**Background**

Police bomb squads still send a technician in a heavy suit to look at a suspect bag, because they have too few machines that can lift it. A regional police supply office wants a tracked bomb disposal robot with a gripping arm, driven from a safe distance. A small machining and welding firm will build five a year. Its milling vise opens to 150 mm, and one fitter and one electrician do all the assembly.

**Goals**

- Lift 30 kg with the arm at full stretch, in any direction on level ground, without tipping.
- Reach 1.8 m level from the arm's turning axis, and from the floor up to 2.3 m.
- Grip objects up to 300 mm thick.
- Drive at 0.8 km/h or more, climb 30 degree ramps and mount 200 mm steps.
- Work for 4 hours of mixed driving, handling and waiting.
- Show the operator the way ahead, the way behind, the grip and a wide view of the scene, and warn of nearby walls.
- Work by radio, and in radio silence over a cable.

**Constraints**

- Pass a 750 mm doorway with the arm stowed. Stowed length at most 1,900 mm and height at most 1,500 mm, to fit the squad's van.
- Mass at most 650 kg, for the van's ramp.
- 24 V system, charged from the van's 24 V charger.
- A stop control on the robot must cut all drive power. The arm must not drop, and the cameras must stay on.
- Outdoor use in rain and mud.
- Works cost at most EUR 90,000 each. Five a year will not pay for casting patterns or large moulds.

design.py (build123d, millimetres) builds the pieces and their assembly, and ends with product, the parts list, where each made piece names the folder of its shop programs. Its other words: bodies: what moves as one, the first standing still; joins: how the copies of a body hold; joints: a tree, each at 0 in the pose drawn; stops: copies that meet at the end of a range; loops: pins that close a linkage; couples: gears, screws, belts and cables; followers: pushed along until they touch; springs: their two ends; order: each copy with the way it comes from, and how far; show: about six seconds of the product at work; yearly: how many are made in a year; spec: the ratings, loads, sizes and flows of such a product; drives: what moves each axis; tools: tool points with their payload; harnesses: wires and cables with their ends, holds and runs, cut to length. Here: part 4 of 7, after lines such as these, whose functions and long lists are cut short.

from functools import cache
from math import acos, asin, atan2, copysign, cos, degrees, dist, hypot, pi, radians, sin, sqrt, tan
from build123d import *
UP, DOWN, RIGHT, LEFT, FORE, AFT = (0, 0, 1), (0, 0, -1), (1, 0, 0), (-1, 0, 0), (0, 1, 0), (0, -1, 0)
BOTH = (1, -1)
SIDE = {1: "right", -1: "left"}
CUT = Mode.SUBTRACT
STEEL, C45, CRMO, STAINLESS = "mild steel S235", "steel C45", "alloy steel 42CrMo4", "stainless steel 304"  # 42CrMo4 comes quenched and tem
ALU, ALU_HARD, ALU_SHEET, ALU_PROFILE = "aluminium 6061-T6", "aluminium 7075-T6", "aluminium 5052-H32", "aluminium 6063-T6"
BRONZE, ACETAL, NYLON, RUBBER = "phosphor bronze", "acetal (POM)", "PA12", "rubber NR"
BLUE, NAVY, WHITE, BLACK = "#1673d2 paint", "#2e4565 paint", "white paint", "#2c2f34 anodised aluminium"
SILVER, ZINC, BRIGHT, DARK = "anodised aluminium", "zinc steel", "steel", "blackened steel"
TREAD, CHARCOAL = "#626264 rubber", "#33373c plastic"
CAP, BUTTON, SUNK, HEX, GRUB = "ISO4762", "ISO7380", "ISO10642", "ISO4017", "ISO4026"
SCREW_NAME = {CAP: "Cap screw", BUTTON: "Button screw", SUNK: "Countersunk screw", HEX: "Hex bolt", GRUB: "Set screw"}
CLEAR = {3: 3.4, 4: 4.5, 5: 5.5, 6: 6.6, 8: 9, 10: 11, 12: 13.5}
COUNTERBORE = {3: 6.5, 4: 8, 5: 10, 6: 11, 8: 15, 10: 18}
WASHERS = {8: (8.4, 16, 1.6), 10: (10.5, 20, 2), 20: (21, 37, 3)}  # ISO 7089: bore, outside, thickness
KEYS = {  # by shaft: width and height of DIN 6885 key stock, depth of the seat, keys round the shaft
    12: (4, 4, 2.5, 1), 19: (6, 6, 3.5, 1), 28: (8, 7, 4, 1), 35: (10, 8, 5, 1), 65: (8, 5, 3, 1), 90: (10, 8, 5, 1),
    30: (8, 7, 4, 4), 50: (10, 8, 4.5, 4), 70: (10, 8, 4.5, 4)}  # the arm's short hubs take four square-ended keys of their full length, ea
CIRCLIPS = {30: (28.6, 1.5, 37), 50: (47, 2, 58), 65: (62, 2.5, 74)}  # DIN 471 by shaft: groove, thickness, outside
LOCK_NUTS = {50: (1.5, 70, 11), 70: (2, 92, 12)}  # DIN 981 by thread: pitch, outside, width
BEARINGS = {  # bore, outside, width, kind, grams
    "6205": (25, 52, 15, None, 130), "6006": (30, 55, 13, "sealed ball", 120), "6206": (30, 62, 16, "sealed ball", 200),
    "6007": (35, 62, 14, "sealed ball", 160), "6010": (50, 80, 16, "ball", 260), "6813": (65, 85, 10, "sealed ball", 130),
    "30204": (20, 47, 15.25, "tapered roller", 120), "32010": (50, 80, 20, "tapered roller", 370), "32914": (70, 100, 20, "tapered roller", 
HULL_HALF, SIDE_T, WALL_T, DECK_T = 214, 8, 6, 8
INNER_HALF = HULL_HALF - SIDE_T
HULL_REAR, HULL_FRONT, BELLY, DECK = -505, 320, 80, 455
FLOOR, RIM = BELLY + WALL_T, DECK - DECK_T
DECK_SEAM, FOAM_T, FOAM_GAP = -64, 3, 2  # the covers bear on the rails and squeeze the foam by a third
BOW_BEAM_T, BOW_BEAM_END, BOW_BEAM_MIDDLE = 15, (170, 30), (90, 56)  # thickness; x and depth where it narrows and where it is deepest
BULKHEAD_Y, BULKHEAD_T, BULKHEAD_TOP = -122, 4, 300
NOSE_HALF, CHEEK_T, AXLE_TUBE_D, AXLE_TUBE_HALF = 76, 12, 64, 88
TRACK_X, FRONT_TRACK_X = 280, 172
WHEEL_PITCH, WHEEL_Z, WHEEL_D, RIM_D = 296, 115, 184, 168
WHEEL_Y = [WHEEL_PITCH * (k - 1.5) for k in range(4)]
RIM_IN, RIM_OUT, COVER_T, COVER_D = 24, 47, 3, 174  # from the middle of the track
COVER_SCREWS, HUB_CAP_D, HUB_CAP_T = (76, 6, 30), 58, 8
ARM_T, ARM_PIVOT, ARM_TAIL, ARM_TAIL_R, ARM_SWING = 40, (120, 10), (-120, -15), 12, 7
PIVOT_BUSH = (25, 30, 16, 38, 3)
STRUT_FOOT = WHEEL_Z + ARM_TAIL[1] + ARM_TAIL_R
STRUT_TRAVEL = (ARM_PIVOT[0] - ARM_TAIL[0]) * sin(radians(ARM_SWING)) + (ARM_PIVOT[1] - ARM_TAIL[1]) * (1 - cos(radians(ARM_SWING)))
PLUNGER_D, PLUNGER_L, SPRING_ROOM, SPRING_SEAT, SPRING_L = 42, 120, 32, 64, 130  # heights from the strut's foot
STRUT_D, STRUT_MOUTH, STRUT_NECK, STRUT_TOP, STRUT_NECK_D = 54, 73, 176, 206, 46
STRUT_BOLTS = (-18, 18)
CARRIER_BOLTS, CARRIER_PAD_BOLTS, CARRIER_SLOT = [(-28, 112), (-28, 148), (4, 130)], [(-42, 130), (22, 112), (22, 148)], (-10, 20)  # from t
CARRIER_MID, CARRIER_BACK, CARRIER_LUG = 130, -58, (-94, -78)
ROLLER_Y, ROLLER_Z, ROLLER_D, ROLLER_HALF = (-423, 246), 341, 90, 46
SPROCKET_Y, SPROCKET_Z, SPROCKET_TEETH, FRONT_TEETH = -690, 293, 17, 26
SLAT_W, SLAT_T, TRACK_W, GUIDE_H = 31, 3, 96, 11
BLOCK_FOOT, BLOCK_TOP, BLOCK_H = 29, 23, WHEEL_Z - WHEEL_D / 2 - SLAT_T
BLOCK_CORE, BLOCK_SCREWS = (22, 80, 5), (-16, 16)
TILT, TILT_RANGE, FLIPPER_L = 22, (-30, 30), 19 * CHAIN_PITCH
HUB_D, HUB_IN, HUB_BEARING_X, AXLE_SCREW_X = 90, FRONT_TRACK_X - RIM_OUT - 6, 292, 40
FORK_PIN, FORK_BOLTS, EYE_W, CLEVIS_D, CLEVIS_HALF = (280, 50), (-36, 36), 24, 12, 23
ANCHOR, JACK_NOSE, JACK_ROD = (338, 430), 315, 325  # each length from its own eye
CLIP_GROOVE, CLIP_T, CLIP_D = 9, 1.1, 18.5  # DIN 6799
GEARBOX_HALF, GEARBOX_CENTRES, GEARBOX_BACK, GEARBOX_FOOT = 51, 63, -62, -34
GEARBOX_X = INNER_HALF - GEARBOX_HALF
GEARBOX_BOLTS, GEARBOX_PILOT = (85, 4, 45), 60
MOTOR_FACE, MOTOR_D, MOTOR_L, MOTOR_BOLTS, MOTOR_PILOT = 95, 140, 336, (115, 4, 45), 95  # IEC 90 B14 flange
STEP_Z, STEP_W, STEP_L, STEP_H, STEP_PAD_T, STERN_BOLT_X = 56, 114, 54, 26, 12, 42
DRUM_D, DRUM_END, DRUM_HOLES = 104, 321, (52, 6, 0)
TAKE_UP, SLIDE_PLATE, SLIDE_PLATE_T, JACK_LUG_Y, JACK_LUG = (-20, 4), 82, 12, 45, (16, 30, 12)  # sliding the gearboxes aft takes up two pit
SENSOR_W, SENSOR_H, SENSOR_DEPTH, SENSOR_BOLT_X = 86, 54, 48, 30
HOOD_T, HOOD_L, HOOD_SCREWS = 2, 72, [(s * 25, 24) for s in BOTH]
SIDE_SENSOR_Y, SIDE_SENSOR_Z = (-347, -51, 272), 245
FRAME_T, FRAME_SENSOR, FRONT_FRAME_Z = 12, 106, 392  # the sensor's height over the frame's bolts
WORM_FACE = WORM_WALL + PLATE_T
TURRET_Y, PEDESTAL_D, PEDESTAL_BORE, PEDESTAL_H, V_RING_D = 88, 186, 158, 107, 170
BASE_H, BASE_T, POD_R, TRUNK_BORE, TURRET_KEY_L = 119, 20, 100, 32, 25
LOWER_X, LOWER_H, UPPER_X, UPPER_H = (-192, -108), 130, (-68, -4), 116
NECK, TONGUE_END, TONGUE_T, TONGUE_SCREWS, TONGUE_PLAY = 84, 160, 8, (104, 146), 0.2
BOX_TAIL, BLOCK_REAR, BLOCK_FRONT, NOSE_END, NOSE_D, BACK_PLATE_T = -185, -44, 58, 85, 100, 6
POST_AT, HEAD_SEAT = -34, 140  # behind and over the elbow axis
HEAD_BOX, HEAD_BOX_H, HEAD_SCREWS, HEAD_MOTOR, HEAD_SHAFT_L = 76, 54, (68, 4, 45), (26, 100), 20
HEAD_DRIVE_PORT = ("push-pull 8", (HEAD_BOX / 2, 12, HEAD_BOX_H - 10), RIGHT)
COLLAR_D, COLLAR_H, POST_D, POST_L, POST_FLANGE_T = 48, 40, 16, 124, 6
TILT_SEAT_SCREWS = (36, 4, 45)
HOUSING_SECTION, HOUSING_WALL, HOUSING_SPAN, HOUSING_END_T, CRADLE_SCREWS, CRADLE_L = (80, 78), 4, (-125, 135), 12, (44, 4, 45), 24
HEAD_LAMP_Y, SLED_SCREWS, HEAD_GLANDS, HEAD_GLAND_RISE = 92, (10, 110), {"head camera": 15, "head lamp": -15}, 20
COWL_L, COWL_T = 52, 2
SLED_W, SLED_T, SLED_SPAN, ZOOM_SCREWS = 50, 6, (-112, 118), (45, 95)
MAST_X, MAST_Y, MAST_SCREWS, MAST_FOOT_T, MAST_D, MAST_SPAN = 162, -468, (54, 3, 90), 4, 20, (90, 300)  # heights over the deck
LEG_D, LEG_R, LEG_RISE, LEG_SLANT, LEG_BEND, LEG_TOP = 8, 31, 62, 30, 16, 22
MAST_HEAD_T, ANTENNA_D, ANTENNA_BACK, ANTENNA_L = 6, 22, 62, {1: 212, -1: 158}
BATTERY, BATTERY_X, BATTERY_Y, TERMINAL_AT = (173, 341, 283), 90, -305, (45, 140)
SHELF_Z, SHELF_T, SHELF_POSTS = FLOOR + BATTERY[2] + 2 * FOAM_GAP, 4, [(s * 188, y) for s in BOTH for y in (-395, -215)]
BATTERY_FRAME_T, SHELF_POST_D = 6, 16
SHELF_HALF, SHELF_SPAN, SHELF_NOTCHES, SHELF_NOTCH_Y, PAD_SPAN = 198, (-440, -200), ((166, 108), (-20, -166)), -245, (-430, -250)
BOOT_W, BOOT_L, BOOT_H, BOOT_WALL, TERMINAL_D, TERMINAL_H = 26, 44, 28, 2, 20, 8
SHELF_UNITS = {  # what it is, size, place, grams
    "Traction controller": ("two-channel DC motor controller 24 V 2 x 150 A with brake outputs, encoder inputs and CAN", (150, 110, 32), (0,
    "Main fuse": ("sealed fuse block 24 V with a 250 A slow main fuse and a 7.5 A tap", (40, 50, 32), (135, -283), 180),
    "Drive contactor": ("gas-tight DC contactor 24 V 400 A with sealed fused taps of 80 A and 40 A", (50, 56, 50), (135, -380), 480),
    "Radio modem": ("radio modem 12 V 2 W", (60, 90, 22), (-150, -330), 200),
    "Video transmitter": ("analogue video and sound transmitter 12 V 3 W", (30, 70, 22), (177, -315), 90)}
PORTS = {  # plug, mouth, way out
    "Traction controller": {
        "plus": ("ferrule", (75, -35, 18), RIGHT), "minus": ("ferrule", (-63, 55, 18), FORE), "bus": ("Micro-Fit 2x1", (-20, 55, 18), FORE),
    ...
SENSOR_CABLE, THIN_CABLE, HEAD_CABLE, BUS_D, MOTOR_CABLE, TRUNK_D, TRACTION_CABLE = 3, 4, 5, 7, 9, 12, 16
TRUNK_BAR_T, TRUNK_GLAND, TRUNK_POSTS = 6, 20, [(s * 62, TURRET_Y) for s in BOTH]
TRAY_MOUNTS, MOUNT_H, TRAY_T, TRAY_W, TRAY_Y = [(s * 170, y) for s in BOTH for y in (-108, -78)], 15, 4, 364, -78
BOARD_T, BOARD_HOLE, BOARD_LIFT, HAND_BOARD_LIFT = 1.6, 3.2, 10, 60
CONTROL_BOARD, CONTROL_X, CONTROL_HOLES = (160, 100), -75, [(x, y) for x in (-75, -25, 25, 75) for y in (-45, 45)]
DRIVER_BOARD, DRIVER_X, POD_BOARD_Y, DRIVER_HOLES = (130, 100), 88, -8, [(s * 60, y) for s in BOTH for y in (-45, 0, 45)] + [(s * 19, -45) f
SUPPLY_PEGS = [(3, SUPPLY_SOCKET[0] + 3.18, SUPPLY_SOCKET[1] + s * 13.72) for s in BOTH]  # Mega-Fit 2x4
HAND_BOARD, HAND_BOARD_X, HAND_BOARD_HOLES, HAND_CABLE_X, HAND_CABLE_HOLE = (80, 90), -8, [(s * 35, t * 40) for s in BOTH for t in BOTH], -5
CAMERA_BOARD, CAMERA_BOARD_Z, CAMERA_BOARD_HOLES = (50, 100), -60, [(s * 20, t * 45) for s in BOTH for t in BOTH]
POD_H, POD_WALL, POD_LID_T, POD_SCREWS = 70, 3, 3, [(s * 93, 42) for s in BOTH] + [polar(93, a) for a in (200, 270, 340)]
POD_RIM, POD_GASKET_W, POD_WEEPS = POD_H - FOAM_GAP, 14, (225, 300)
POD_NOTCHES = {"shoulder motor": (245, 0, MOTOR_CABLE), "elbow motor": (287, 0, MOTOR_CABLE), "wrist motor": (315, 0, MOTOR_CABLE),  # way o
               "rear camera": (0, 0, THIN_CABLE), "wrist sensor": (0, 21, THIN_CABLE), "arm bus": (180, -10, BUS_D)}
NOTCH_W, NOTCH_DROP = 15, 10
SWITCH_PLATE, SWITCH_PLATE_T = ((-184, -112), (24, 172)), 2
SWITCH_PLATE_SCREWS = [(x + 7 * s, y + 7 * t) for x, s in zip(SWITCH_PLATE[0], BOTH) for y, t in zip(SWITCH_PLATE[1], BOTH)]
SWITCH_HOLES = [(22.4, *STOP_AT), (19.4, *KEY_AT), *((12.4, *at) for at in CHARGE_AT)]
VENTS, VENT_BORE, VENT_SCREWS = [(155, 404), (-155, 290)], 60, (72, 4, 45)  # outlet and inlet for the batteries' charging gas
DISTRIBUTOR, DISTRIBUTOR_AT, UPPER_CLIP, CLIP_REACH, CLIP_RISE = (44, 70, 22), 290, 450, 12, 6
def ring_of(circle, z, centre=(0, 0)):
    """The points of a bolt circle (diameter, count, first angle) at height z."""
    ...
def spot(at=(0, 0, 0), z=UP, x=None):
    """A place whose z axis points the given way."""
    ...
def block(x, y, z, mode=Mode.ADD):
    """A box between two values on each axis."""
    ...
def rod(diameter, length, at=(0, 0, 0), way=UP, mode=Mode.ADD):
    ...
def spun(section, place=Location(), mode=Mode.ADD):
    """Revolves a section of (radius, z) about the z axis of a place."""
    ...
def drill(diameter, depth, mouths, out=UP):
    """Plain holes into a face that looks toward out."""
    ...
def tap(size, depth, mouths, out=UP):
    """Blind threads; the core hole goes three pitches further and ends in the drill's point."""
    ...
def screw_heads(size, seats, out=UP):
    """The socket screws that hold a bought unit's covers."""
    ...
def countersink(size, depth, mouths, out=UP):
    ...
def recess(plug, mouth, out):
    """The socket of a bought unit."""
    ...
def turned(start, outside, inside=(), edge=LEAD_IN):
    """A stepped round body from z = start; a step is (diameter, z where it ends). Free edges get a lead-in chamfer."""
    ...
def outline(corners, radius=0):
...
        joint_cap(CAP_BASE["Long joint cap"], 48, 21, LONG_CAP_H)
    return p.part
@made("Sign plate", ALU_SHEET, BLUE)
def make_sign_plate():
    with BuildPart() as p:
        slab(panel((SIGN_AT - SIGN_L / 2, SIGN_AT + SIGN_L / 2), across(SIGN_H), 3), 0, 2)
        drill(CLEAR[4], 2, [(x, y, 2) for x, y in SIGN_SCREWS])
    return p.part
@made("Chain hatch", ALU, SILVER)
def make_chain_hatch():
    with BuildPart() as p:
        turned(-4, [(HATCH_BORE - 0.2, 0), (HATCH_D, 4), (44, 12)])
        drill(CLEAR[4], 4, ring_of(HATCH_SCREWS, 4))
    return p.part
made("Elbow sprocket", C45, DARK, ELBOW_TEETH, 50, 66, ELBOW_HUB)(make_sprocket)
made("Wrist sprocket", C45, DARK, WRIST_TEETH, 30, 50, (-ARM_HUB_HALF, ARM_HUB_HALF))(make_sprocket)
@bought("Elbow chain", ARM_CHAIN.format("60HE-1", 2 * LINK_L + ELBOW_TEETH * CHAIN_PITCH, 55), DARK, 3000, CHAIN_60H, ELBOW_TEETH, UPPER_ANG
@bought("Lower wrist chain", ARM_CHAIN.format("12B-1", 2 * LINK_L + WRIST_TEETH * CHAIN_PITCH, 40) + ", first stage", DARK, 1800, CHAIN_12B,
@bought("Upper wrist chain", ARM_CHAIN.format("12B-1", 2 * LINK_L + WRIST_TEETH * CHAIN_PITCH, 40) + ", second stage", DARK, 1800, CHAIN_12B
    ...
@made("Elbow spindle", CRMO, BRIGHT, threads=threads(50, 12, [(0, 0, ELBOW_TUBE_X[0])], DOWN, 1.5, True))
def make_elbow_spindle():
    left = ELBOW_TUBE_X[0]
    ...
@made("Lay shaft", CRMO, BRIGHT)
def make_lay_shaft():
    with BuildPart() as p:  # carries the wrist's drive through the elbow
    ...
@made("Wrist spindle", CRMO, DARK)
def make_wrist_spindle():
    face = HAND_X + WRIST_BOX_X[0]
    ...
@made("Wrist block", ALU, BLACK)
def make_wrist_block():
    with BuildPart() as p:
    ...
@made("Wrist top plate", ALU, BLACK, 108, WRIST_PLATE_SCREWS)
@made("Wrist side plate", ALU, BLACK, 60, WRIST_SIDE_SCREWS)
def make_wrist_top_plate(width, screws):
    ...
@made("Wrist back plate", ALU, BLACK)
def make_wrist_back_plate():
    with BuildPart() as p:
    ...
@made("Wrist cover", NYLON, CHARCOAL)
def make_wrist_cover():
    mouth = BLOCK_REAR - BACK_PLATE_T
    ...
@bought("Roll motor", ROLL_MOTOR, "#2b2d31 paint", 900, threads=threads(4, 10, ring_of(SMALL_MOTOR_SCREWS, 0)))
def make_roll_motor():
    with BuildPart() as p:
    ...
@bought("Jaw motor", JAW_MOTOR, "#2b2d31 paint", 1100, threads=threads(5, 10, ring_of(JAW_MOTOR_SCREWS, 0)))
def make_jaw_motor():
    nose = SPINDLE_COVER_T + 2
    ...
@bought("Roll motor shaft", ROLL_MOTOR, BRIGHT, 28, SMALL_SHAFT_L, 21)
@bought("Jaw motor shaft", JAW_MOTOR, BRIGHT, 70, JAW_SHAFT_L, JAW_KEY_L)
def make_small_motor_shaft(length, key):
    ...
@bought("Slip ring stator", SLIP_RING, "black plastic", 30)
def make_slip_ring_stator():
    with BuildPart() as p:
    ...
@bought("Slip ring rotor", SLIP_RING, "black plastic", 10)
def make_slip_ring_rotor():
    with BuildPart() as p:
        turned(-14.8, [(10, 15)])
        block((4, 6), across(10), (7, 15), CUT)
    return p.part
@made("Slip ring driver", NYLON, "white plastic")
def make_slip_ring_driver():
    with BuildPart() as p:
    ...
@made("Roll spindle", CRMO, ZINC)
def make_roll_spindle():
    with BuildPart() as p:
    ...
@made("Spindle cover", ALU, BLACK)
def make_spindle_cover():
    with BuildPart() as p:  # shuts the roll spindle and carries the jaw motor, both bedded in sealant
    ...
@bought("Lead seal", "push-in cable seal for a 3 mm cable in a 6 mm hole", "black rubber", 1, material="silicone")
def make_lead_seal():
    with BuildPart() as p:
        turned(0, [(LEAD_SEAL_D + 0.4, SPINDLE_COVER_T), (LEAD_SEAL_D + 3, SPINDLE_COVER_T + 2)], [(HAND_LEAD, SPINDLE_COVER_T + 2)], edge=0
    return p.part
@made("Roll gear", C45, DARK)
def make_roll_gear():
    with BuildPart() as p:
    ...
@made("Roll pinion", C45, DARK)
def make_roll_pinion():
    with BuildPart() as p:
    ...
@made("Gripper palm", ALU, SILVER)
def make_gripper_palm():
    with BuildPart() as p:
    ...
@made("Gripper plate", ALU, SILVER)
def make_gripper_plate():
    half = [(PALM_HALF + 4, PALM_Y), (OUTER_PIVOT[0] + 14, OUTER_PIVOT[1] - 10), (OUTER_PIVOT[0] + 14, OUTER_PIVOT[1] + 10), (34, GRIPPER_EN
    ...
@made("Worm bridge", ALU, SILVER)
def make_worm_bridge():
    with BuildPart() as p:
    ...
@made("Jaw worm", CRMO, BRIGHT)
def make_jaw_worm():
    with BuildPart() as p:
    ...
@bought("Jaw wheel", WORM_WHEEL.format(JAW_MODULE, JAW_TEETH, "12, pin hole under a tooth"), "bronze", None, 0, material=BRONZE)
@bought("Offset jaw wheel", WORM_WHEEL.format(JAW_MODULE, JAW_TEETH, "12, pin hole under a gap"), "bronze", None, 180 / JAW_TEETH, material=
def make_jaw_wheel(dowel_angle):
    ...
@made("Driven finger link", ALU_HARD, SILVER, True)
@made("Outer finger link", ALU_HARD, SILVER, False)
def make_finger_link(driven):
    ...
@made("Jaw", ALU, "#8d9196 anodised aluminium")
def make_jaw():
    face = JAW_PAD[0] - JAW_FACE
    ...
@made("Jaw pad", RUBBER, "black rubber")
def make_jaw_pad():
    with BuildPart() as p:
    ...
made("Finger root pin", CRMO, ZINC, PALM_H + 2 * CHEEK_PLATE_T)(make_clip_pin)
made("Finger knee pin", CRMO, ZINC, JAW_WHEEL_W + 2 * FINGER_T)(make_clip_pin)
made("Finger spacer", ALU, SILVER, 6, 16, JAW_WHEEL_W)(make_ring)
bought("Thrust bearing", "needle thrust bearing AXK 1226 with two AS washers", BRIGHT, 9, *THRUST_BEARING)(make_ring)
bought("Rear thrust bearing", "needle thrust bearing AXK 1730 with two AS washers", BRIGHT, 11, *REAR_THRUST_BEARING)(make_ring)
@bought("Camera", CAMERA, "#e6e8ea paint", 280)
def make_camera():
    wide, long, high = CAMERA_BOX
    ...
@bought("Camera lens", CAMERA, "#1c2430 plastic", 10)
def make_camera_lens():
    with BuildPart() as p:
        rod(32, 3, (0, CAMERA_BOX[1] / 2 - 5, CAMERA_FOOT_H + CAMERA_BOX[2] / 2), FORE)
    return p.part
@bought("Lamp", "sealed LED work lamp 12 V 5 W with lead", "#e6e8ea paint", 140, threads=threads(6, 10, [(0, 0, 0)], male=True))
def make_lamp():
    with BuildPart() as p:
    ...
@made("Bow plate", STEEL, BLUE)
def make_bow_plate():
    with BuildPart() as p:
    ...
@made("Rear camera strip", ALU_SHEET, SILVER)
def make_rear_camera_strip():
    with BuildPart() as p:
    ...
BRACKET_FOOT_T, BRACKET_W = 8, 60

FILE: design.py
@made("Head bracket", ALU_HARD, BLACK)
def make_head_bracket():
    top, foot, (near, far) = UPPER_H / 2, UPPER_H / 2 + BRACKET_FOOT_T, TONGUE_SCREWS
    with BuildPart() as p:
        slab(outline([(62, top), (far + 14, top), (far + 14, foot), (near - 16, foot), (POST_AT + 56, HEAD_SEAT), (POST_AT - 38, HEAD_SEAT),
                      (POST_AT - 38, HEAD_SEAT - 10), (POST_AT + 40, HEAD_SEAT - 10)]), *across(BRACKET_W))
        fillet(p.edges().filter_by(Axis.Z).filter_by(lambda e: round(e.center().X) in (near - 16, POST_AT + 40)), 10)
        drill(CLEAR[6], BRACKET_FOOT_T, [(x, foot, z - UPPER_W / 2) for x, _, z in tongue_screws(UPPER_W, UPPER_H, 1)], FORE)
        drill(CLEAR[5], 10, [(POST_AT + x, HEAD_SEAT, z) for x, z, _ in ring_of(HEAD_SCREWS, 0)], FORE)
    return p.part


HEAD_DRIVE = "worm-geared DC motor 24 V 8 W, 3 N m, with encoder and built-in CAN driver"
HEAD_SIDE_HOLES = [(x, -HEAD_BOX / 2, HEAD_BOX_H / 2 + z) for x, z, _ in ring_of(TILT_SEAT_SCREWS, 0)]


@bought("Head drive", HEAD_DRIVE, "#25282c paint", 750, threads=threads(5, 10, ring_of(HEAD_SCREWS, 0), DOWN) + threads(4, 8, HEAD_SIDE_HOLES, AFT))
def make_head_drive():
    diameter, length = HEAD_MOTOR
    with BuildPart() as p:
        slab(panel(across(HEAD_BOX), across(HEAD_BOX), 8), 0, HEAD_BOX_H)
        block((HEAD_BOX / 2 - 8, HEAD_BOX / 2 + 24), (-36, 0), (9, 45))
        for size, start, end in ((diameter - 3, 0, length), (diameter, 0, 30), (diameter, 33, 76), (diameter + 1, 80, length - 3)):  # gearhead, motor and encoder
            rod(size, end - start, (HEAD_BOX / 2 + 24 + start, -18, HEAD_BOX_H / 2), RIGHT)
        drill(POST_D + 0.2, 40, [(0, 0, HEAD_BOX_H)])
        drill(5, 10, ring_of(HEAD_SCREWS, 0), DOWN)
        drill(4, 8, HEAD_SIDE_HOLES, AFT)
        screw_heads(3, ring_of((84, 4, 45), HEAD_BOX_H))
        screw_heads(3, [(-HEAD_BOX / 2, y, z) for y in across(44) for z in (10, 27, 44)], LEFT)
        recess(*HEAD_DRIVE_PORT)
    return p.part


@bought("Head drive shaft", HEAD_DRIVE, BRIGHT, 90)
def make_head_drive_shaft():
    with BuildPart() as p:
        turned(-39.8, [(POST_D, HEAD_SHAFT_L)])
        block((POST_D / 2 - 1, POST_D), across(POST_D), (3, HEAD_SHAFT_L), CUT)
    return p.part


COLLAR_SCREWS = (10, 30)


@made("Post collar", ALU, BLACK)
def make_post_collar():
    with BuildPart() as p:
        turned(0.5, [(COLLAR_D, COLLAR_H)], [(POST_D, COLLAR_H)], edge=1)
        drill(6, COLLAR_D / 2, [(COLLAR_D / 2, 0, z) for z in COLLAR_SCREWS], RIGHT)
    return p.part


@made("Camera post", C45, DARK)
def make_camera_post():
    with BuildPart() as p:
        turned(0, [(POST_D - 0.04, POST_L - POST_FLANGE_T), (COLLAR_D, POST_L)])
        block((POST_D / 2 - 1, POST_D), across(POST_D), (4, 16), CUT)
        drill(CLEAR[4], POST_FLANGE_T, ring_of(TILT_SEAT_SCREWS, POST_L))
    return p.part


@made("Camera cradle", ALU, BLACK)
def make_camera_cradle():
    with BuildPart() as p:
        turned(0.5, [(34, CRADLE_L - 6), (56, CRADLE_L)], [(POST_D, CRADLE_L)])
        drill(6, 17, [(17, 0, 10)], RIGHT)
        drill(CLEAR[4], 6, ring_of(CRADLE_SCREWS, CRADLE_L))
    return p.part


def housing_section(inset=0):
    return panel(*(across(size - 2 * inset) for size in HOUSING_SECTION), 14 - inset)


HOUSING_END_SCREWS = (HOUSING_SPAN[0] + 5, HOUSING_SPAN[1] - 5)


@made("Camera housing", ALU_PROFILE, WHITE)
def make_camera_housing():
    wide, high = HOUSING_SECTION
    with BuildPart() as p:  # z is the line of sight, y is down
        slab(housing_section(), *HOUSING_SPAN)
        slab(housing_section(HOUSING_WALL), *HOUSING_SPAN, mode=CUT)
        drill(4, HOUSING_WALL, [(wide / 2, y, z) for y, z, _ in ring_of(CRADLE_SCREWS, 0)], RIGHT)
        drill(CLEAR[6], HOUSING_WALL, [(-wide / 2, 16, HEAD_LAMP_Y)], LEFT)
        drill(CLEAR[4], HOUSING_WALL, [(0, high / 2, z) for z in SLED_SCREWS], FORE)
        for s in BOTH:
            drill(CLEAR[3], HOUSING_WALL, [(s * wide / 2, 0, z) for z in HOUSING_END_SCREWS], (s, 0, 0))
    return p.part


@made("Camera front", ALU, BLACK, True)
@made("Camera back", ALU, BLACK, False)
def make_housing_end(window):
    with BuildPart() as p:
        slab(housing_section(), 0, HOUSING_END_T)
        slab(housing_section(HOUSING_WALL + 0.2), -10, 0)
        if window:
            drill(46, HOUSING_END_T + 10, [(0, 0, HOUSING_END_T)])
            drill(58, 8, [(0, 0, HOUSING_END_T)])
        else:
            drill(12, HOUSING_END_T + 10, [(x, HEAD_GLAND_RISE, HOUSING_END_T) for x in HEAD_GLANDS.values()])
        for s in BOTH:
            tap(3, 8, [(s * (HOUSING_SECTION[0] / 2 - HOUSING_WALL - 0.2), 0, -5)], (s, 0, 0))
    return p.part


@made("Camera cowl", NYLON, CHARCOAL)
def make_camera_cowl():
    tail = HOUSING_SPAN[0] - HOUSING_END_T
    with BuildPart() as p:  # laps the housing's rear seam
        slab(housing_section(-COWL_T) - housing_section(-0.2), tail, tail + COWL_L)
        for s in BOTH:
            rod(10, 1, (s * HOUSING_SECTION[0] / 2, 0, HOUSING_END_SCREWS[0]), (s, 0, 0))
            drill(CLEAR[3], COWL_T, [(s * (HOUSING_SECTION[0] / 2 + COWL_T), 0, HOUSING_END_SCREWS[0])], (s, 0, 0))
    return p.part


@bought("Camera window", "glass disc 56 x 3", "clear", 18, material="glass")
def make_camera_window():
    with BuildPart() as p:
        rod(56, 3)
    return p.part


ZOOM_HOLES = [(0, HOUSING_SECTION[1] / 2 - HOUSING_WALL - SLED_T, z) for z in ZOOM_SCREWS]


@made("Camera sled", ALU, SILVER)
def make_camera_sled():
    with BuildPart() as p:  # carries the zoom camera and its board
        slab(panel(across(SLED_W), SLED_SPAN, 3), 0, SLED_T)
        drill(4, SLED_T, [(0, y, SLED_T) for y in SLED_SCREWS])
        drill(3, SLED_T, [(x, CAMERA_BOARD_Z + y, SLED_T) for x, y in CAMERA_BOARD_HOLES])
        countersink(4, SLED_T, [(0, y, 0) for y in ZOOM_SCREWS], DOWN)
    return p.part


@bought("Zoom camera", "colour zoom camera block 12 V 4 W with serial control and microphone", "#3c3f44 paint", 330, threads=threads(4, 8, ZOOM_HOLES, FORE))
def make_zoom_camera():
    with BuildPart() as p:
        block(across(50), (-25, ZOOM_HOLES[0][1]), (30, 118))
        rod(42, 6, (0, 0, 118))
        drill(4, 8, ZOOM_HOLES, FORE)
    return p.part


# ======== Antennas ========


@made("Mast foot", STAINLESS, "stainless steel")
def make_mast_foot():
    with BuildPart() as p:
        turned(0, [(2 * LEG_R + 12, MAST_FOOT_T)], edge=0)
        drill(CLEAR[5], MAST_FOOT_T, ring_of(MAST_SCREWS, MAST_FOOT_T))
    return p.part


LEG_RUN = (LEG_R - MAST_D / 2 - LEG_D / 2 - 2 * LEG_BEND * (1 - cos(radians(LEG_SLANT)))) / sin(radians(LEG_SLANT))


@made("Mast leg", STAINLESS, "stainless steel")
def make_mast_leg():
    with BuildPart() as p:
        with BuildLine(mode=Mode.PRIVATE) as path:
            rise = Line((LEG_R, 0), (LEG_R, LEG_RISE))
            knee = JernArc(rise @ 1, rise % 1, LEG_BEND, LEG_SLANT)
            slant = Line(knee @ 1, knee @ 1 + (knee % 1) * LEG_RUN)
            neck = JernArc(slant @ 1, slant % 1, LEG_BEND, -LEG_SLANT)
            Line(neck @ 1, neck @ 1 + Vector(0, LEG_TOP))
        with BuildSketch():
            with Locations((LEG_R, 0)):
                Circle(LEG_D / 2)
        sweep(path=Plane.XZ * path.wire())
    return p.part


made("Mast tube", STAINLESS, "stainless steel", MAST_D - 4, MAST_D, MAST_SPAN[1] - MAST_SPAN[0])(make_ring)


@bought("Wrist grommet", "cable grommet for an 11 mm hole", "black rubber", 1, HAND_CABLE_HOLE, BACK_PLATE_T, 8, material="rubber NBR")
def make_ring_grommet(hole, wall, bore):
    with BuildPart() as p:
        turned(-1.5, [(hole + 2, 0), (hole, wall), (hole + 4, wall + 2)], [(bore, wall + 2)], edge=0)
    return p.part


@made("Mast head", STAINLESS, "stainless steel")
def make_mast_head():
    with BuildPart() as p:
        slab(lever([(0, 0, 15), (0, -ANTENNA_BACK, 13)]), 0, MAST_HEAD_T)
        drill(12.4, MAST_HEAD_T, [(0, -ANTENNA_BACK, MAST_HEAD_T)])
    return p.part


def panel_thread(size, length):
    return threads(size, length, [(0, 0, 0)], pitch=1, male=True)


@bought("Video antenna", "sheathed rod antenna for the video link, M12 base", "white plastic", 90, ANTENNA_L[1], threads=panel_thread(12, 12))
@bought("Radio antenna", "sheathed rod antenna for the control link, M12 base", "white plastic", 70, ANTENNA_L[-1], threads=panel_thread(12, 12))
def make_antenna(length):
    with BuildPart() as p:
        turned(-12, [(12, 0), (ANTENNA_D, length)], edge=1)
    return p.part


# ======== Electrics ========

TERMINALS = [(s * TERMINAL_AT[0], TERMINAL_AT[1], BATTERY[2] + TERMINAL_H) for s in BOTH]


@bought("Battery", "sealed lead battery 12 V 134 Ah", "#3a3d42 plastic", 42500, threads=threads(8, 16, TERMINALS))
def make_battery():
    with BuildPart() as p:
        slab(panel(across(BATTERY[0]), across(BATTERY[1]), 8), 0, BATTERY[2])
        for terminal in TERMINALS:
            rod(TERMINAL_D, TERMINAL_H, terminal, DOWN)
        drill(8, 16, TERMINALS)
    return p.part


@bought("Terminal boot", "insulating boot for an M8 battery terminal and a 70 mm2 lug", "black rubber", 12, material="rubber EPDM")
def make_terminal_boot():
    with BuildPart() as p:  # grips the post and covers bolt and lug; the cable leaves along x
        slab(panel((-BOOT_W / 2, BOOT_L + 8), across(BOOT_W), 8), 0, BOOT_H)
        fillet(p.faces().sort_by(Axis.Z)[-1].edges(), 3)
        block((BOOT_L, BOOT_L + 8), across(BOOT_W), (0, BOOT_H), CUT)
        slab(panel((BOOT_WALL - BOOT_W / 2, BOOT_L + 8), across(BOOT_W - 2 * BOOT_WALL), 6), TERMINAL_H, BOOT_H - BOOT_WALL, mode=CUT)
        rod(TERMINAL_D - 0.4, TERMINAL_H, mode=CUT)
        block((TERMINAL_D / 2 + BOOT_WALL, BOOT_L), across(BOOT_W - 2 * BOOT_WALL), (0, TERMINAL_H), CUT)
    return p.part


def unit_feet(size, at=(0, 0), z=3):
    return [(at[0], at[1] + y, z) for y in across(size[1] + 12)]


def make_unit(size, ports):
    """A cased unit with a fixing lug at each end."""
    with BuildPart() as p:
        slab(panel(across(size[0]), across(size[1]), 4), 0, size[2])
        slab(panel(across(14), across(size[1] + 24), 4), 0, 3)
        drill(CLEAR[4], 3, unit_feet(size))
        for port in ports.values():
            recess(*port)
    return p.part


for unit, (what, size, _, grams) in SHELF_UNITS.items():
    bought(unit, what, "#4a4e55 paint", grams, size, PORTS[unit])(make_unit)
bought("Bus distributor", "sealed passive bus distributor, 24 V 8 A, four ports", "aluminium", 160, DISTRIBUTOR, PORTS["Bus distributor"])(make_unit)


@made("Battery shelf", ALU, SILVER)
def make_battery_shelf():
    rear, front = SHELF_SPAN
    notches = [corner for a, b in SHELF_NOTCHES for corner in ((a, front), (a, SHELF_NOTCH_Y), (b, SHELF_NOTCH_Y), (b, front))]
    with BuildPart() as p:  # clamps the batteries, and is cut back 80 from the plus and minus studs
        slab(outline([(-SHELF_HALF, rear), (SHELF_HALF, rear), (SHELF_HALF, front), *notches, (-SHELF_HALF, front)], 6), 0, SHELF_T)
        drill(CLEAR[8], SHELF_T, [(x, y, SHELF_T) for x, y in SHELF_POSTS])
        drill(4, SHELF_T, [foot for _, size, at, _ in SHELF_UNITS.values() for foot in unit_feet(size, at, SHELF_T)])
    return p.part


@made("Battery frame", ALU, SILVER)
def make_battery_frame():
    with BuildPart() as p:  # locates the batteries' feet
        slab(panel((-200, 200), (HULL_REAR + 15, BULKHEAD_Y - BULKHEAD_T - 1), 6), 0, BATTERY_FRAME_T)
        for s in BOTH:
            slab(Pos(s * BATTERY_X, BATTERY_Y) * panel(across(BATTERY[0] + 1), across(BATTERY[1] + 1), 8), 0, BATTERY_FRAME_T, mode=CUT)
        drill(CLEAR[8], BATTERY_FRAME_T, [(x, y, BATTERY_FRAME_T) for x, y in SHELF_POSTS])
    return p.part


@made("Shelf post", ALU, SILVER)
def make_shelf_post():
    with BuildPart() as p:
        rod(SHELF_POST_D, SHELF_Z - FLOOR - BATTERY_FRAME_T, (0, 0, BATTERY_FRAME_T))
        tap(8, 16, [(0, 0, SHELF_Z - FLOOR)])
        tap(8, 16, [(0, 0, BATTERY_FRAME_T)], DOWN)
    return p.part


@made("Board tray", ALU, SILVER)
def make_board_tray():
    with BuildPart() as p:
        slab(panel(across(TRAY_W), (TRAY_Y - 52, TRAY_Y + 52), 8), 0, TRAY_T)
        drill(CLEAR[6], TRAY_T, [(x, y, TRAY_T) for x, y in TRAY_MOUNTS])
        drill(3, TRAY_T, [(CONTROL_X + x, TRAY_Y + y, TRAY_T) for x, y in CONTROL_HOLES] + [(DRIVER_X + x, TRAY_Y + y, TRAY_T) for x, y in DRIVER_HOLES])
    return p.part


@bought("Tray mount", "anti-vibration bobbin 20 x 15, M6 stud and nut", "#222222 paint", 18, threads=threads(6, 6, [(0, 0, 0)], male=True) + threads(6, 8, [(0, 0, MOUNT_H)]))
def make_tray_mount():
    with BuildPart() as p:
        turned(-6, [(6, 0), (20, MOUNT_H)])
        drill(6, 8, [(0, 0, MOUNT_H)])
    return p.part


def make_board_spacer(height):
    with BuildPart() as p:
        slab(hexagon(5.5), 0, height)
        rod(3, 6, way=DOWN)
        drill(3, 7, [(0, 0, height)])
    return p.part


@made("Control board", "FR4", "green plastic", CONTROL_BOARD, CONTROL_HOLES, ())
@made("Joint driver board", "FR4", "green plastic", DRIVER_BOARD, DRIVER_HOLES, [(30, 0, -POD_BOARD_Y)], SUPPLY_PEGS)
@made("Camera board", "FR4", "green plastic", CAMERA_BOARD, CAMERA_BOARD_HOLES, ())
@made("Hand driver board", "FR4", "green plastic", HAND_BOARD, HAND_BOARD_HOLES, [(12, -HAND_BOARD_X, 0)])
def make_board(size, holes, cable_ways, pegs=()):
    with BuildPart() as p:
        block(across(size[0]), across(size[1]), (0, BOARD_T))
        drill(BOARD_HOLE, BOARD_T, [(x, y, BOARD_T) for x, y in holes])
        for diameter, x, y in [*cable_ways, *pegs]:
            drill(diameter, BOARD_T, [(x, y, BOARD_T)])
    return p.part


def pod_plan(inset=0):
    with BuildSketch(mode=Mode.PRIVATE) as plan:
        Circle(POD_R - inset)
        add(panel(across(2 * POD_R), (0, POD_R)), mode=CUT)
        add(panel(across(2 * (POD_R - inset)), (0, BOX_AHEAD - WORM_FACE - 0.4 - inset)))
    return plan.sketch


@made("Turret pod", NYLON, CHARCOAL)
def make_turret_pod():
    with BuildPart() as p:  # a closed wall, its foot and front bedded in sealant
        slab(pod_plan(), 0, POD_RIM)
        bosses = [lever([(x, y, 5.5), (1.1 * x, 1.1 * y, 7.5)]) for x, y in POD_SCREWS]
        slab(pod_plan(POD_WALL) - bosses, 0, POD_RIM, mode=CUT)
        drill(6.8, POD_RIM, [(x, y, POD_RIM) for x, y in POD_SCREWS])
        for angle in POD_WEEPS:  # let condensation out, under the motors' shelter
            slab(Rot(0, 0, angle) * panel((POD_R - 2 * POD_WALL, POD_R + 1), across(3)), 0, 1.5, mode=CUT)
        for name in POD_NOTCHES:
            slab(lever([(0, y, NOTCH_W / 2) for y in (0, NOTCH_DROP)]), -5, 5, Plane(notch_place(name)), CUT)
    return p.part


def notch_place(name):
    """The notches open upward, but for the arm bus, which leaves below the lower arm's sweep."""
    (angle, shift, _), low = POD_NOTCHES[name], name == "arm bus"
    return Rot(0, 0, angle) * beside(POD_R - POD_WALL / 2, shift, NOTCH_DROP if low else POD_RIM - NOTCH_DROP) * Rot(0, 0, 180 * low)


def make_grommet(cable):
    with BuildPart() as p:
        for half, span in ((NOTCH_W / 2, (-2, 2)), (NOTCH_W / 2 + 1.5, (2, 4)), (NOTCH_W / 2 + 1.5, (-4, -2))):
            slab(lever([(0, y, half) for y in (0, NOTCH_DROP)]), *span)
        block(across(30), (NOTCH_DROP, 30), (-4, 4), CUT)
        drill(cable, 8, [(0, 0, 4)])
    return p.part


@made("Trunk bar", ALU, SILVER)
def make_trunk_bar():
    with BuildPart() as p:  # holds the fixed end of the cable that twists in the turret
        slab(lever([(x, y, 18) for x, y in TRUNK_POSTS]), 0, TRUNK_BAR_T)
        drill(TRUNK_GLAND, TRUNK_BAR_T, [(0, TURRET_Y, TRUNK_BAR_T)])
        drill(CLEAR[8], TRUNK_BAR_T, [(x, y, TRUNK_BAR_T) for x, y in TRUNK_POSTS])
    return p.part


@made("Pod gasket", "foam", "black rubber")
def make_pod_gasket():
    with BuildPart() as p:  # the lid bears on its spacers and squeezes it by a third
        slab(pod_plan() - pod_plan(POD_GASKET_W), 0, FOAM_T)
        drill(6.8, FOAM_T, [(x, y, FOAM_T) for x, y in POD_SCREWS])
    return p.part


@made("Pod lid", ALU, BLACK)
def make_pod_lid():
    with BuildPart() as p:
        slab(pod_plan(), 0, POD_LID_T)
        drill(CLEAR[3], POD_LID_T, [(x, y, POD_LID_T) for x, y in POD_SCREWS])
    return p.part


@made("Switch plate", ALU_SHEET, BLACK)
def make_switch_plate():
    with BuildPart() as p:
        slab(panel(*SWITCH_PLATE, 5), 0, SWITCH_PLATE_T)
        for size, x, y in SWITCH_HOLES + [(CLEAR[4], *at) for at in SWITCH_PLATE_SCREWS]:
            drill(size, SWITCH_PLATE_T, [(x, y, SWITCH_PLATE_T)])
    return p.part


STOP_BUTTON = "emergency stop mushroom button 22 mm, latching, 24 V 6 A"


@bought("Stop button", STOP_BUTTON, "#e8c21a plastic", 50, threads=panel_thread(22, 16))
def make_stop_button():
    with BuildPart() as p:
        turned(-40, [(20, -16), (22, 0), (44, 2), (26, 12)])
    return p.part


@bought("Stop mushroom", STOP_BUTTON, "#c4222a plastic", 10)
def make_stop_mushroom():
    with BuildPart() as p:
        spun([(0, 12), (8, 12), (8, 17), (16, 18), (16, 23), (11, 27), (0, 28)])
    return p.part


@bought("Key switch", "sealed key switch 19 mm, 24 V 4 A", "chrome", 45, threads=panel_thread(19, 16))
def make_key_switch():
    with BuildPart() as p:
        turned(-30, [(17, -16), (19, 0), (24, 4)])
        block(across(2), across(9), (0, 4), CUT)
    return p.part


@bought("Charging terminal", "insulated binding post, M12 body, 10 A", "brass", 25, threads=panel_thread(12, 16))
def make_charging_terminal():
    with BuildPart() as p:
        turned(-20, [(5, -16), (12, 0), (17, 4), (12, 14)])
    return p.part


@bought("Toggle switch", "sealed toggle switch, M12 bush, 24 V 5 A", "chrome", 25, threads=panel_thread(12, 14))
def make_toggle_switch():
    with BuildPart() as p:
        turned(-22, [(11, -14), (12, 0), (18, 3), (5, 22)])
    return p.part


@bought("Tether socket", "sealed panel socket, M12 bush, two contacts and a coaxial one, with screw cap", "#2b2d31 paint", 25, threads=panel_thread(12, 14))
def make_tether_socket():
    with BuildPart() as p:
        turned(-18, [(10, -14), (12, 0), (18, 3), (15, 16)])
    return p.part


@bought("Aerial coupler", "sealed SMA bulkhead coupler, M12 bush", "brass", 14, threads=panel_thread(12, 12))
def make_aerial_coupler():
    with BuildPart() as p:  # the masts are unplugged here before the lid comes off
        turned(-12, [(12, 0), (16, 3)])
    return p.part


@bought("Battery vent", "louvred splash-proof vent with filter mat, 20 cm2 free, for a 60 mm hole", "black plastic", 30)
def make_battery_vent():
    with BuildPart() as p:
        slab(panel(across(VENT_BORE + 6), across(VENT_BORE + 6), 6), 0, 3)
        rod(VENT_BORE + 3, 10)
        rod(VENT_BORE - 1, 10, mode=CUT)
        for y in range(-24, 25, 8):
            slab(outline([(y + 3, 1), (y + 4.5, 1), (y - 3, 9), (y - 4.5, 9)]), *across(2 * sqrt((VENT_BORE / 2 + 0.5) ** 2 - y ** 2)), Plane.YZ)
        drill(CLEAR[4], 3, ring_of(VENT_SCREWS, 3))
        drill(COUNTERBORE[4], 7, ring_of(VENT_SCREWS, 10))
    return p.part


@bought("Cable clip", "cushioned P-clip for a 7 mm cable", "#2b2d31 plastic", 5)
def make_cable_clip():
    with BuildPart() as p:
        block(across(12), (-6, CLIP_REACH), (0, 2))
        rod(2 * CLIP_RISE - 0.4, 12, (-6, CLIP_REACH, CLIP_RISE), RIGHT)
        rod(BUS_D, 12, (-6, CLIP_REACH, CLIP_RISE), RIGHT, CUT)
        drill(CLEAR[4], 2, [(0, 0, 2)])
    return p.part


@bought("Tie mount", "bonded cable tie mount 19 x 19", "white plastic", 2)
def make_tie_mount():
    with BuildPart() as p:
        block(across(19), across(19), (0, 1.5))
        block(across(12), across(7), (1.5, 6))
        block(across(6), across(7), (1.5, 4), CUT)
    return p.part


# ======== Putting it together ========

PLACES, BODIES, ORDER, JOINS, HOLDS = {}, {"hull": []}, [], [], {}
JOINTS, COUPLES, STOPS, LOOPS, FOLLOWERS, SPRINGS, DRIVES = [], [], [], [], [], [], []


class Bench:
    """Puts copies into a frame and on a body, and notes each step of the assembly."""

    def __init__(self, body="hull", frame=Location(), steps=ORDER):
        self.body, self.frame, self.steps = body, frame, steps

    def at(self, place=Location(), body=None):
        return Bench(body or self.body, self.frame * place, self.steps)

    def aside(self):
        """A sub-assembly that is built on its own and then fitted."""
        return Bench(self.body, self.frame, [])

    def fit(self, group, name, way, travel=40):
        self.steps.append({"group": name, "steps": group.steps})
        self.step(["@" + name], way, travel)

    def point(self, at=(0, 0, 0)):
        return [round(v, 4) for v in (self.frame * Pos(*at)).position]

    def way(self, direction):
        return [round(v, 6) for v in (self.frame * Pos(*direction)).position - self.frame.position]

    def copy(self, name, place=0, **joins):
        """place: a Location, or a height along the frame's z axis."""
        PLACES.setdefault(name, []).append(self.frame * (place if isinstance(place, Location) else Pos(0, 0, place)))
        copy = f"{name}-{len(PLACES[name])}"
        BODIES.setdefault(self.body, []).append(copy)
        JOINS.extend([copy, other, how] for how, others in joins.items() if others for other in ([others] if isinstance(others, str) else others))
        return copy

    def step(self, copies, way=None, travel=40):
        """way: the side it comes from, a list of straight moves outward, or how it is formed in place."""
        if isinstance(way, str):
            how = {"in_place": way}
        elif isinstance(way, list):
            how = {"path": [self.way(move) for move in way]}
        else:
            how = {"from": self.way(way), "travel": travel} if way else {}
        self.steps.append({"put": copies, **how})
        return copies

    def put(self, name, place=0, way=None, travel=40, **joins):
        return self.step([self.copy(name, place, **joins)], way, travel)[0]

    def screws(self, kind, size, length, seats, out=UP, way=None):
        name = f"{SCREW_NAME[kind]} M{size}x{length}"
        bought(name, f"{kind} M{size}x{length}", "stainless steel", None, kind, size, length)(make_screw)
        return self.step([self.copy(name, spot(seat, out)) for seat in seats], way or out, length + 2)

    def washers(self, size, seats, out=UP):
        bought(f"Washer M{size}", f"ISO7089 M{size}", "stainless steel", None, *WASHERS[size])(make_ring)
        return self.step([self.copy(f"Washer M{size}", spot(seat, out)) for seat in seats], out, 20)

    def bearing(self, code, z, way, shaft, seat, travel=40):
        """shaft, seat: the body of each ring, and the copy that it is pressed to, or None for a sliding fit."""
        bore, outside, width, kind, grams = BEARINGS[code]
        race = round(bore + 0.32 * (outside - bore), 1)
        what = f"{kind} bearing {code}, {bore} x {outside} x {width}" if kind else f"BEARING {code}"
        bought(f"Bearing {code} inner ring", what, BRIGHT, round(0.35 * grams), bore, race, width)(make_ring)
        bought(f"Bearing {code} outer ring", what, BRIGHT, round(0.65 * grams), race + 0.3, outside, width)(make_ring)
        rings = [self.at(body=body).copy(f"Bearing {code} {ring} ring", z, press=on) for ring, (body, on) in (("inner", shaft), ("outer", seat))]
        return self.step(rings, way, travel)

    def key(self, shaft, middle, length, seat, way=RIGHT):
        width, height, _, count = KEYS[shaft]
        name = f"Key {width}x{length} for shaft {shaft}"
        bought(name, f"parallel key DIN 6885 {'A' if count == 1 else 'B'} {width} x {height} x {length}", BRIGHT, round(width * height * length * 0.0074), shaft, length)(make_key)
        for turn in key_turns(shaft):
            self.at(turn).put(name, middle, way, height, press=count == 1 and seat)

    def dowels(self, size, length, feet, way, seat):
        name = f"Dowel {size}x{length}"
        bought(name, f"ISO2338 {size}x{length}", None, None, size, length)(make_dowel)
        return self.step([self.copy(name, Pos(*foot), press=seat) for foot in feet], way, length)

    def circlip(self, shaft, z, way, on):
        groove, thickness, outside = CIRCLIPS[shaft]
        bought(f"Circlip {shaft}", f"circlip DIN 471 {shaft} x {thickness}", DARK, shaft // 6, groove, thickness, outside, 4, material="spring steel", flexible=True)(make_circlip)
        return self.put(f"Circlip {shaft}", z, way, 20, snap=on)

    def lock_nut(self, size, z, way):
        pitch, _, width = LOCK_NUTS[size]
        name = f"Lock nut KM{size // 5}"
        bought(name, f"lock nut DIN 981 M{size} x {pitch}", BRIGHT, 3 * size, size, threads=threads(size, width, [(0, 0, width)], pitch=pitch))(make_lock_nut)
        return self.put(name, spot((0, 0, z), way), way)

    def bush(self, sizes, z, way, seat):
        """A stock bronze bush, pressed in from way until its mouth is at z."""
        name = "Bush " + "x".join(map(str, sizes[:3]))
        bought(name, f"{'flanged ' * (len(sizes) > 3)}sintered bronze {name.lower()}", "bronze", None, *sizes, material=BRONZE)(make_bush)
        return self.put(name, spot((0, 0, z), (0, 0, -way[2])), way, press=seat)

    def gland(self, hold, size, cable, at, out):
        name = f"Gland M{size} for cable {cable}"
        bought(name, f"cable gland M{size} x 1.5", "black plastic", size // 2, size, cable, threads=threads(size, 8, [(0, 0, 0)], pitch=1.5, male=True))(make_gland)
        seat = self.at(spot(at, out))
        HOLDS[hold] = {"by": seat.put(name, 0, UP, 12), "at": seat.point((0, 0, 8)), "along": seat.way(UP)}

    def hinge(self, name, on, **more):
        """This bench's body turns about the frame's z axis."""
        JOINTS.append({"name": name, "type": "hinge", "on": on, "moves": self.body, "at": self.point(), "axis": self.way(UP), **more})


def upcoming(name):
    """The name that the next copy of a piece will have."""
    return f"{name}-{len(PLACES.get(name, ())) + 1}"

def copies(name):
    maker, sizes = MAKERS[name]
    piece = maker(*sizes)
    return [place * piece for place in PLACES[name]]


def beside(x=0, y=0, z=0):
    """The frame of a cross axis: x forward, y up, z to the robot's right."""
    return spot((x, y, z), RIGHT)


robot = Bench()


def jack_place(side):
    return spot((side * (HULL_HALF + JACK_LUG[0] / 2), SPROCKET_Y + JACK_LUG_Y, SPROCKET_Z), FORE)


def weld_hull():
    floor = robot.put("Floor plate", BELLY)
    sides = [robot.put("Side plate", beside(x), way, weld=floor) for x, way in ((INNER_HALF, RIGHT), (-HULL_HALF, LEFT))]
    for side, plate in zip(BOTH, sides):
        robot.put("Jack lug", jack_place(side), (side, 0, 0), weld=plate)
    bulkhead = robot.put("Bulkhead", spot((0, BULKHEAD_Y, 0), AFT), UP, 400, weld=[floor, *sides])
    robot.put("Tray ledge", BULKHEAD_TOP, UP, 200, weld=bulkhead)
    robot.put("Rear wall", spot((0, HULL_REAR + WALL_T, 0), AFT), UP, 400, weld=[floor, *sides])
    wall = robot.put("Front wall", spot((0, HULL_FRONT, 0), AFT), FORE, weld=[floor, *sides])
    robot.put("Bow beam", RIM - BOW_BEAM_T, UP, weld=[wall, *sides])
    cheeks = [robot.put("Nose cheek", beside(x), FORE, weld=wall) for x in (NOSE_HALF - CHEEK_T, -NOSE_HALF)]
    robot.put("Axle tube", beside(0, WHEEL_Y[3], WHEEL_Z), RIGHT, 200, weld=cheeks)
    robot.put("Nose plate", Pos(0, *NOSE[2][:2]) * Rot(wraps(NOSE)[2][0] - 90, 0, 0) * Pos(0, 0, -WALL_T - 6), FORE, 150, weld=cheeks)
    for x in (CLEVIS_HALF - 10, -CLEVIS_HALF):
        robot.put("Anchor lug", beside(x, *ANCHOR), FORE, weld=wall)


def fit_sensor(seat, wall, way=DOWN):
    """seat: a bench on the mounting face, z outward and y up."""
    unit = seat.aside()
    sensor, _ = unit.step([unit.copy("Range sensor"), unit.copy("Range sensor transducer")])
    unit.put("Sensor hood", spot((0, SENSOR_H / 2, 0), FORE, LEFT), FORE, 60)
    unit.screws(BUTTON, 4, 8, [(x, y + HOOD_T, z) for x, y, z in SENSOR_TOP_HOLES], FORE)
    seat.fit(unit, "hooded " + sensor.lower(), UP, 60)
    seat.screws(BUTTON, 5, wall + 8, [(x, y, -wall) for x, y, _ in SENSOR_BACK_HOLES], DOWN, way)
    return sensor


def fit_rim(hub, name, z, side, way, travel=60):
    wheel = hub.at(spot((0, 0, z), (0, 0, side))).aside()
    rim = wheel.put(name)
    wheel.put("Tyre", 0, UP, glue=rim)
    hub.fit(wheel, "tyred " + rim.lower(), way, travel)


def fit_cover(hub, z):
    hub.put("Wheel cover", z, UP)
    hub.screws(BUTTON, 5, 12, ring_of(COVER_SCREWS, z + COVER_T))


def fit_end_cap(bench, name, z, way=UP):
    thickness = MAKERS[name][1][1]
    bench.put(name, spot((0, 0, z), way), way)
    bench.screws(SUNK, 8, 20, [(0, 0, z + way[2] * thickness)], way)


def build_road_wheel(bench, holder, side, name):
    """bench: on the wheel's axis amid the track, on the body of the arm or carrier that holds it."""
    bench.at(body=name).hinge(name, bench.body)
    wheel = bench.at(spot(z=(0, 0, side)), name)
    axle = upcoming("Wheel axle")
    wheel.bearing("6205", -ARM_T / 2, DOWN, (name, axle), (bench.body, holder))
    wheel.put("Wheel axle", 0, UP, 80)
    wheel.bearing("6205", 5, UP, (name, axle), (bench.body, holder), 50)
    for s in (-1, 1):
        fit_rim(wheel, "Wheel rim", 0, s, (0, 0, s))
        fit_end_cap(wheel, "Hub cap", s * RIM_OUT, (0, 0, s))
    fit_cover(wheel, RIM_OUT)


def fit_stub_pin(name, side, y, z):
    pin = robot.at(spot((side * TRACK_X, y, z), (side, 0, 0)))
    pin.put(name, 0, UP)
    pin.screws(CAP, 12, 25, [(0, 0, INNER_HALF - TRACK_X)], DOWN)
    return pin


def fit_sprung_wheel(side, number):
    y, name, out = WHEEL_Y[number - 1], f"{SIDE[side]} wheel {number}", (side, 0, 0)
    pin = fit_stub_pin("Pivot pin", side, y + ARM_PIVOT[0], WHEEL_Z + ARM_PIVOT[1])
    swing = robot.at(beside(side * TRACK_X, y, WHEEL_Z), name + " arm").aside()
    arm = swing.put("Swing arm")
    for s in BOTH:
        swing.at(Pos(*ARM_PIVOT)).bush(PIVOT_BUSH, s * ARM_T / 2, (0, 0, s), arm)
    swing.at(spot((*ARM_PIVOT, 0), DOWN)).hinge(swing.body, "hull", range=[0, ARM_SWING], holds_by="load")  # the ground lifts it against its strut
    build_road_wheel(swing, arm, side, name)
    robot.fit(swing, swing.body, out, 120)
    fit_end_cap(pin, "Pin cap", PIVOT_HALF)

    strut = robot.at(spot((side * TRACK_X, y + ARM_TAIL[0], STRUT_FOOT), UP, out)).aside()
    slider = strut.at(body=name + " plunger")
    bracket = strut.put("Strut bracket", STRUT_NECK)
    tube = strut.put("Strut tube", 0, DOWN, press=bracket)
    spring = strut.put("Strut spring", SPRING_SEAT, DOWN, SPRING_L)
    plunger = slider.put("Strut plunger", 0, DOWN, 70)
    bolt, = slider.screws(CAP, 8, 160, [(0, 0, STRUT_TOP)])  # its head is the rebound stop
    robot.fit(strut, name + " strut", UP, 120)
    robot.at(strut.frame).screws(CAP, 8, 25, [(INNER_HALF - TRACK_X, b, (STRUT_NECK + STRUT_TOP) / 2) for b in STRUT_BOLTS], LEFT)
    JOINTS.append({"name": slider.body, "type": "slide", "on": "hull", "moves": slider.body, "at": strut.point((0, 0, PLUNGER_L)), "axis": UP, "range": [0, STRUT_TRAVEL]})
    FOLLOWERS.append({"joint": slider.body, "between": [plunger, arm], "toward": -1})
    SPRINGS.append({"copy": spring, "from": ["hull", strut.point((0, 0, SPRING_SEAT + SPRING_L))], "to": [slider.body, strut.point((0, 0, SPRING_SEAT))]})
    STOPS.extend({"joint": slider.body, "at": at, "between": [mover, tube]} for at, mover in ((0, bolt), (STRUT_TRAVEL, plunger)))


def fit_running_gear(side):
    out = (side, 0, 0)
    for number in (2, 3):
        fit_sprung_wheel(side, number)
    robot.put("Carrier pad", spot((side * HULL_HALF, WHEEL_Y[0], WHEEL_Z + CARRIER_MID), out), out)
    robot.screws(CAP, 10, 25, [(side * INNER_HALF, WHEEL_Y[0] + y, WHEEL_Z + z) for y, z in CARRIER_PAD_BOLTS], (-side, 0, 0))
    rear = robot.at(beside(side * TRACK_X, WHEEL_Y[0], WHEEL_Z))
    unit = rear.aside()
    build_road_wheel(unit, unit.put("Wheel carrier"), side, f"{SIDE[side]} wheel 1")
    robot.fit(unit, f"{SIDE[side]} rear wheel", out, 60)
    rear.screws(CAP, 8, 55, [(CARRIER_LUG[0], CARRIER_MID, 0)], LEFT)  # trims this track's tension
    rear.washers(10, [(y, z, side * ARM_T / 2) for y, z in CARRIER_BOLTS], (0, 0, side))
    rear.screws(CAP, 10, 60, [(y, z, side * (ARM_T / 2 + 2)) for y, z in CARRIER_BOLTS], (0, 0, side))
    for y in SIDE_SENSOR_Y:
        SENSORS[side, y] = fit_sensor(robot.at(spot((side * HULL_HALF, y, SIDE_SENSOR_Z), out, (0, side, 0))), SIDE_T, [(0, 0, -45), (-side * 80, 0, 0)] if y > 0 else DOWN)
    for y, end in zip(ROLLER_Y, ("rear", "front")):
        pin = fit_stub_pin("Roller pin", side, y, ROLLER_Z)
        roller = robot.at(beside(side * TRACK_X, y, ROLLER_Z), f"{SIDE[side]} {end} roller")
        roller.put("Return roller", 0, (0, 0, side), 100)
        roller.hinge(roller.body, "hull")
        fit_end_cap(pin, "Pin cap", ROLLER_HALF + 0.3)


def fit_traction(side):
    name, out = SIDE[side] + " sprocket", (side, 0, 0)
    seat = robot.at(Pos(side * GEARBOX_X, SPROCKET_Y, SPROCKET_Z))
    unit = seat.aside()
    phase = beside(0, SPROCKET_Y, SPROCKET_Z) * Rot(0, 0, SPROCKET_PHASE)
    robot.at(beside(side * GEARBOX_X, SPROCKET_Y, SPROCKET_Z), name).hinge(name, "hull")
    shaft = robot.at(phase * spot(z=(0, 0, side)), name)
    rotor = unit.at(Pos(0, GEARBOX_CENTRES), SIDE[side] + " rotor")
    rotor.hinge(rotor.body, "hull")
    _, wheel, worm = unit.step([unit.copy("Traction gearbox case"), shaft.copy("Traction gearbox wheel", GEARBOX_X), rotor.copy("Traction gearbox worm")])
    motor = unit.step([unit.copy("Traction motor", spot((0, GEARBOX_CENTRES, MOTOR_FACE), UP, (-side, 0, 0))), rotor.copy("Traction rotor", MOTOR_FACE)], UP, 60)
    for bolt in ring_of(MOTOR_BOLTS, MOTOR_FACE - 10, (0, GEARBOX_CENTRES)):
        unit.screws(HEX, 8, 20, [bolt], DOWN, [(0, 0, -22), (bolt[0], 0, 0)])
    robot.fit(unit, SIDE[side] + " traction drive", (-side, 0, 0), 40)
    seat.put("Slide plate", spot((side * (GEARBOX_HALF + SIDE_T), 0, 0), out), out)
    seat.screws(CAP, 8, 35, [(side * (GEARBOX_HALF + SIDE_T + SLIDE_PLATE_T), y, z) for y, z, _ in ring_of(GEARBOX_BOLTS, 0)], out)
    jack = robot.at(jack_place(side))
    jack.screws(CAP, 8, 45, [(0, 0, SLIDE_PLATE / 2 - JACK_LUG_Y + 45)])  # tensions the track
    spindle = shaft.aside()
    axle = spindle.put("Sprocket shaft")
    spindle.key(28, GEARBOX_X, 80, axle)
    spindle.key(35, TRACK_X, 40, axle)
    sprocket = spindle.put("Drive sprocket", TRACK_X, UP, 60)
    spindle.put("Sprocket drum", TRACK_X + RIM_IN, UP)
    spindle.screws(CAP, 10, 25, [(0, 0, DRUM_END - 9)])
    shaft.fit(spindle, name, UP, 130)
    fit_end_cap(shaft, "Hub cap", GEARBOX_X - 56, DOWN)
    COUPLES.append({"follows": rotor.body, "drive": name, "ratio": 60, "between": [worm, wheel], "unit": True})
    DRIVES.append({"joint": name, "by": motor, "rated": 145, "peak": 320, "speed": 300, "brake": True})

    portal = seat.at(spot((0, GEARBOX_FOOT + FRAME_T, STEP_Z), AFT)).aside()
    portal.put("Sensor frame")
    SENSORS[side, "rear"] = fit_sensor(portal.at(Pos(0, FRAME_SENSOR, FRAME_T)), FRAME_T)
    robot.fit(portal, SIDE[side] + " rear sensor", UP, 60)
    for z in (STEP_Z, -STEP_Z):
        step = seat.put("Stern step", Pos(0, GEARBOX_BACK, z), AFT)
        seat.screws(CAP, 8, 60 if z > 0 else 35, [(s * STERN_BOLT_X, GEARBOX_BACK - 20, z) for s in BOTH], AFT)
        seat.put("Step buffer", spot((0, GEARBOX_BACK - STEP_L, z), AFT), AFT, glue=step)
    return sprocket


def fit_clip_pin(bench, name, at, grip):
    """A headed pin from +z through a joint that is grip wide, and its clip."""
    pin = bench.put(name, spot((*at, grip / 2), DOWN), UP, grip + 6)
    bought("E-clip 9", "DIN6799 9", None, None, CLIP_GROOVE, CLIP_T, CLIP_D, 7.6)(make_circlip)
    bench.put("E-clip 9", Pos(*at, -grip / 2 - 0.15 - CLIP_T) * Rot(0, 0, 180), RIGHT, 14, snap=pin)


def fit_hub(bench, piece, tracks, inner_bearing, outer_x, on):
    """A hub with its rims and sprockets, built aside and pushed onto its axle."""
    unit = bench.aside()
    hub = unit.put(piece)
    unit.bearing(inner_bearing, HUB_IN, DOWN, (on, None), (bench.body, hub))
    unit.bearing("6205", outer_x, UP, (on, None), (bench.body, hub))
    sprockets = []
    for x in tracks:
        reach = tracks[-1] - x + 100
        if x == TRACK_X:
            unit.put("Hub spacer", FRONT_TRACK_X + RIM_OUT, UP, reach + 20)
        fit_rim(unit, "Front rim", x, -1, UP, reach)
        unit.key(HUB_D, x, 40, hub)
        sprockets.append(unit.put("Front sprocket", x, UP, reach))
        fit_rim(unit, "Front rim", x, 1, UP, reach)
    fit_cover(unit, tracks[-1] + RIM_OUT)
    bench.fit(unit, bench.body, UP, 220)
    fit_end_cap(bench.at(body=on), "Axle end washer", outer_x + 15)
    bench.put("Dust cap", tracks[-1] + RIM_OUT, UP, press=hub)
    return sprockets


def fit_track(bench, name, run):
    track = bench.aside()
    chain = track.put(name)
    for place in slat_places(run):
        slat = track.at(place)
        slat.put("Track block", SLAT_T, UP, 8, overmould=slat.put("Block core", SLAT_T, UP, BLOCK_H))
        slat.screws(CAP, 5, 8, [(0, y, 0) for y in BLOCK_SCREWS], DOWN, [(0, 0, -35), (0, TRACK_W, 0)])
    bench.fit(track, "shod " + chain.lower(), "wound")
    return chain


FLIPPER = beside(0, WHEEL_Y[3], WHEEL_Z) * Rot(0, 0, TILT)
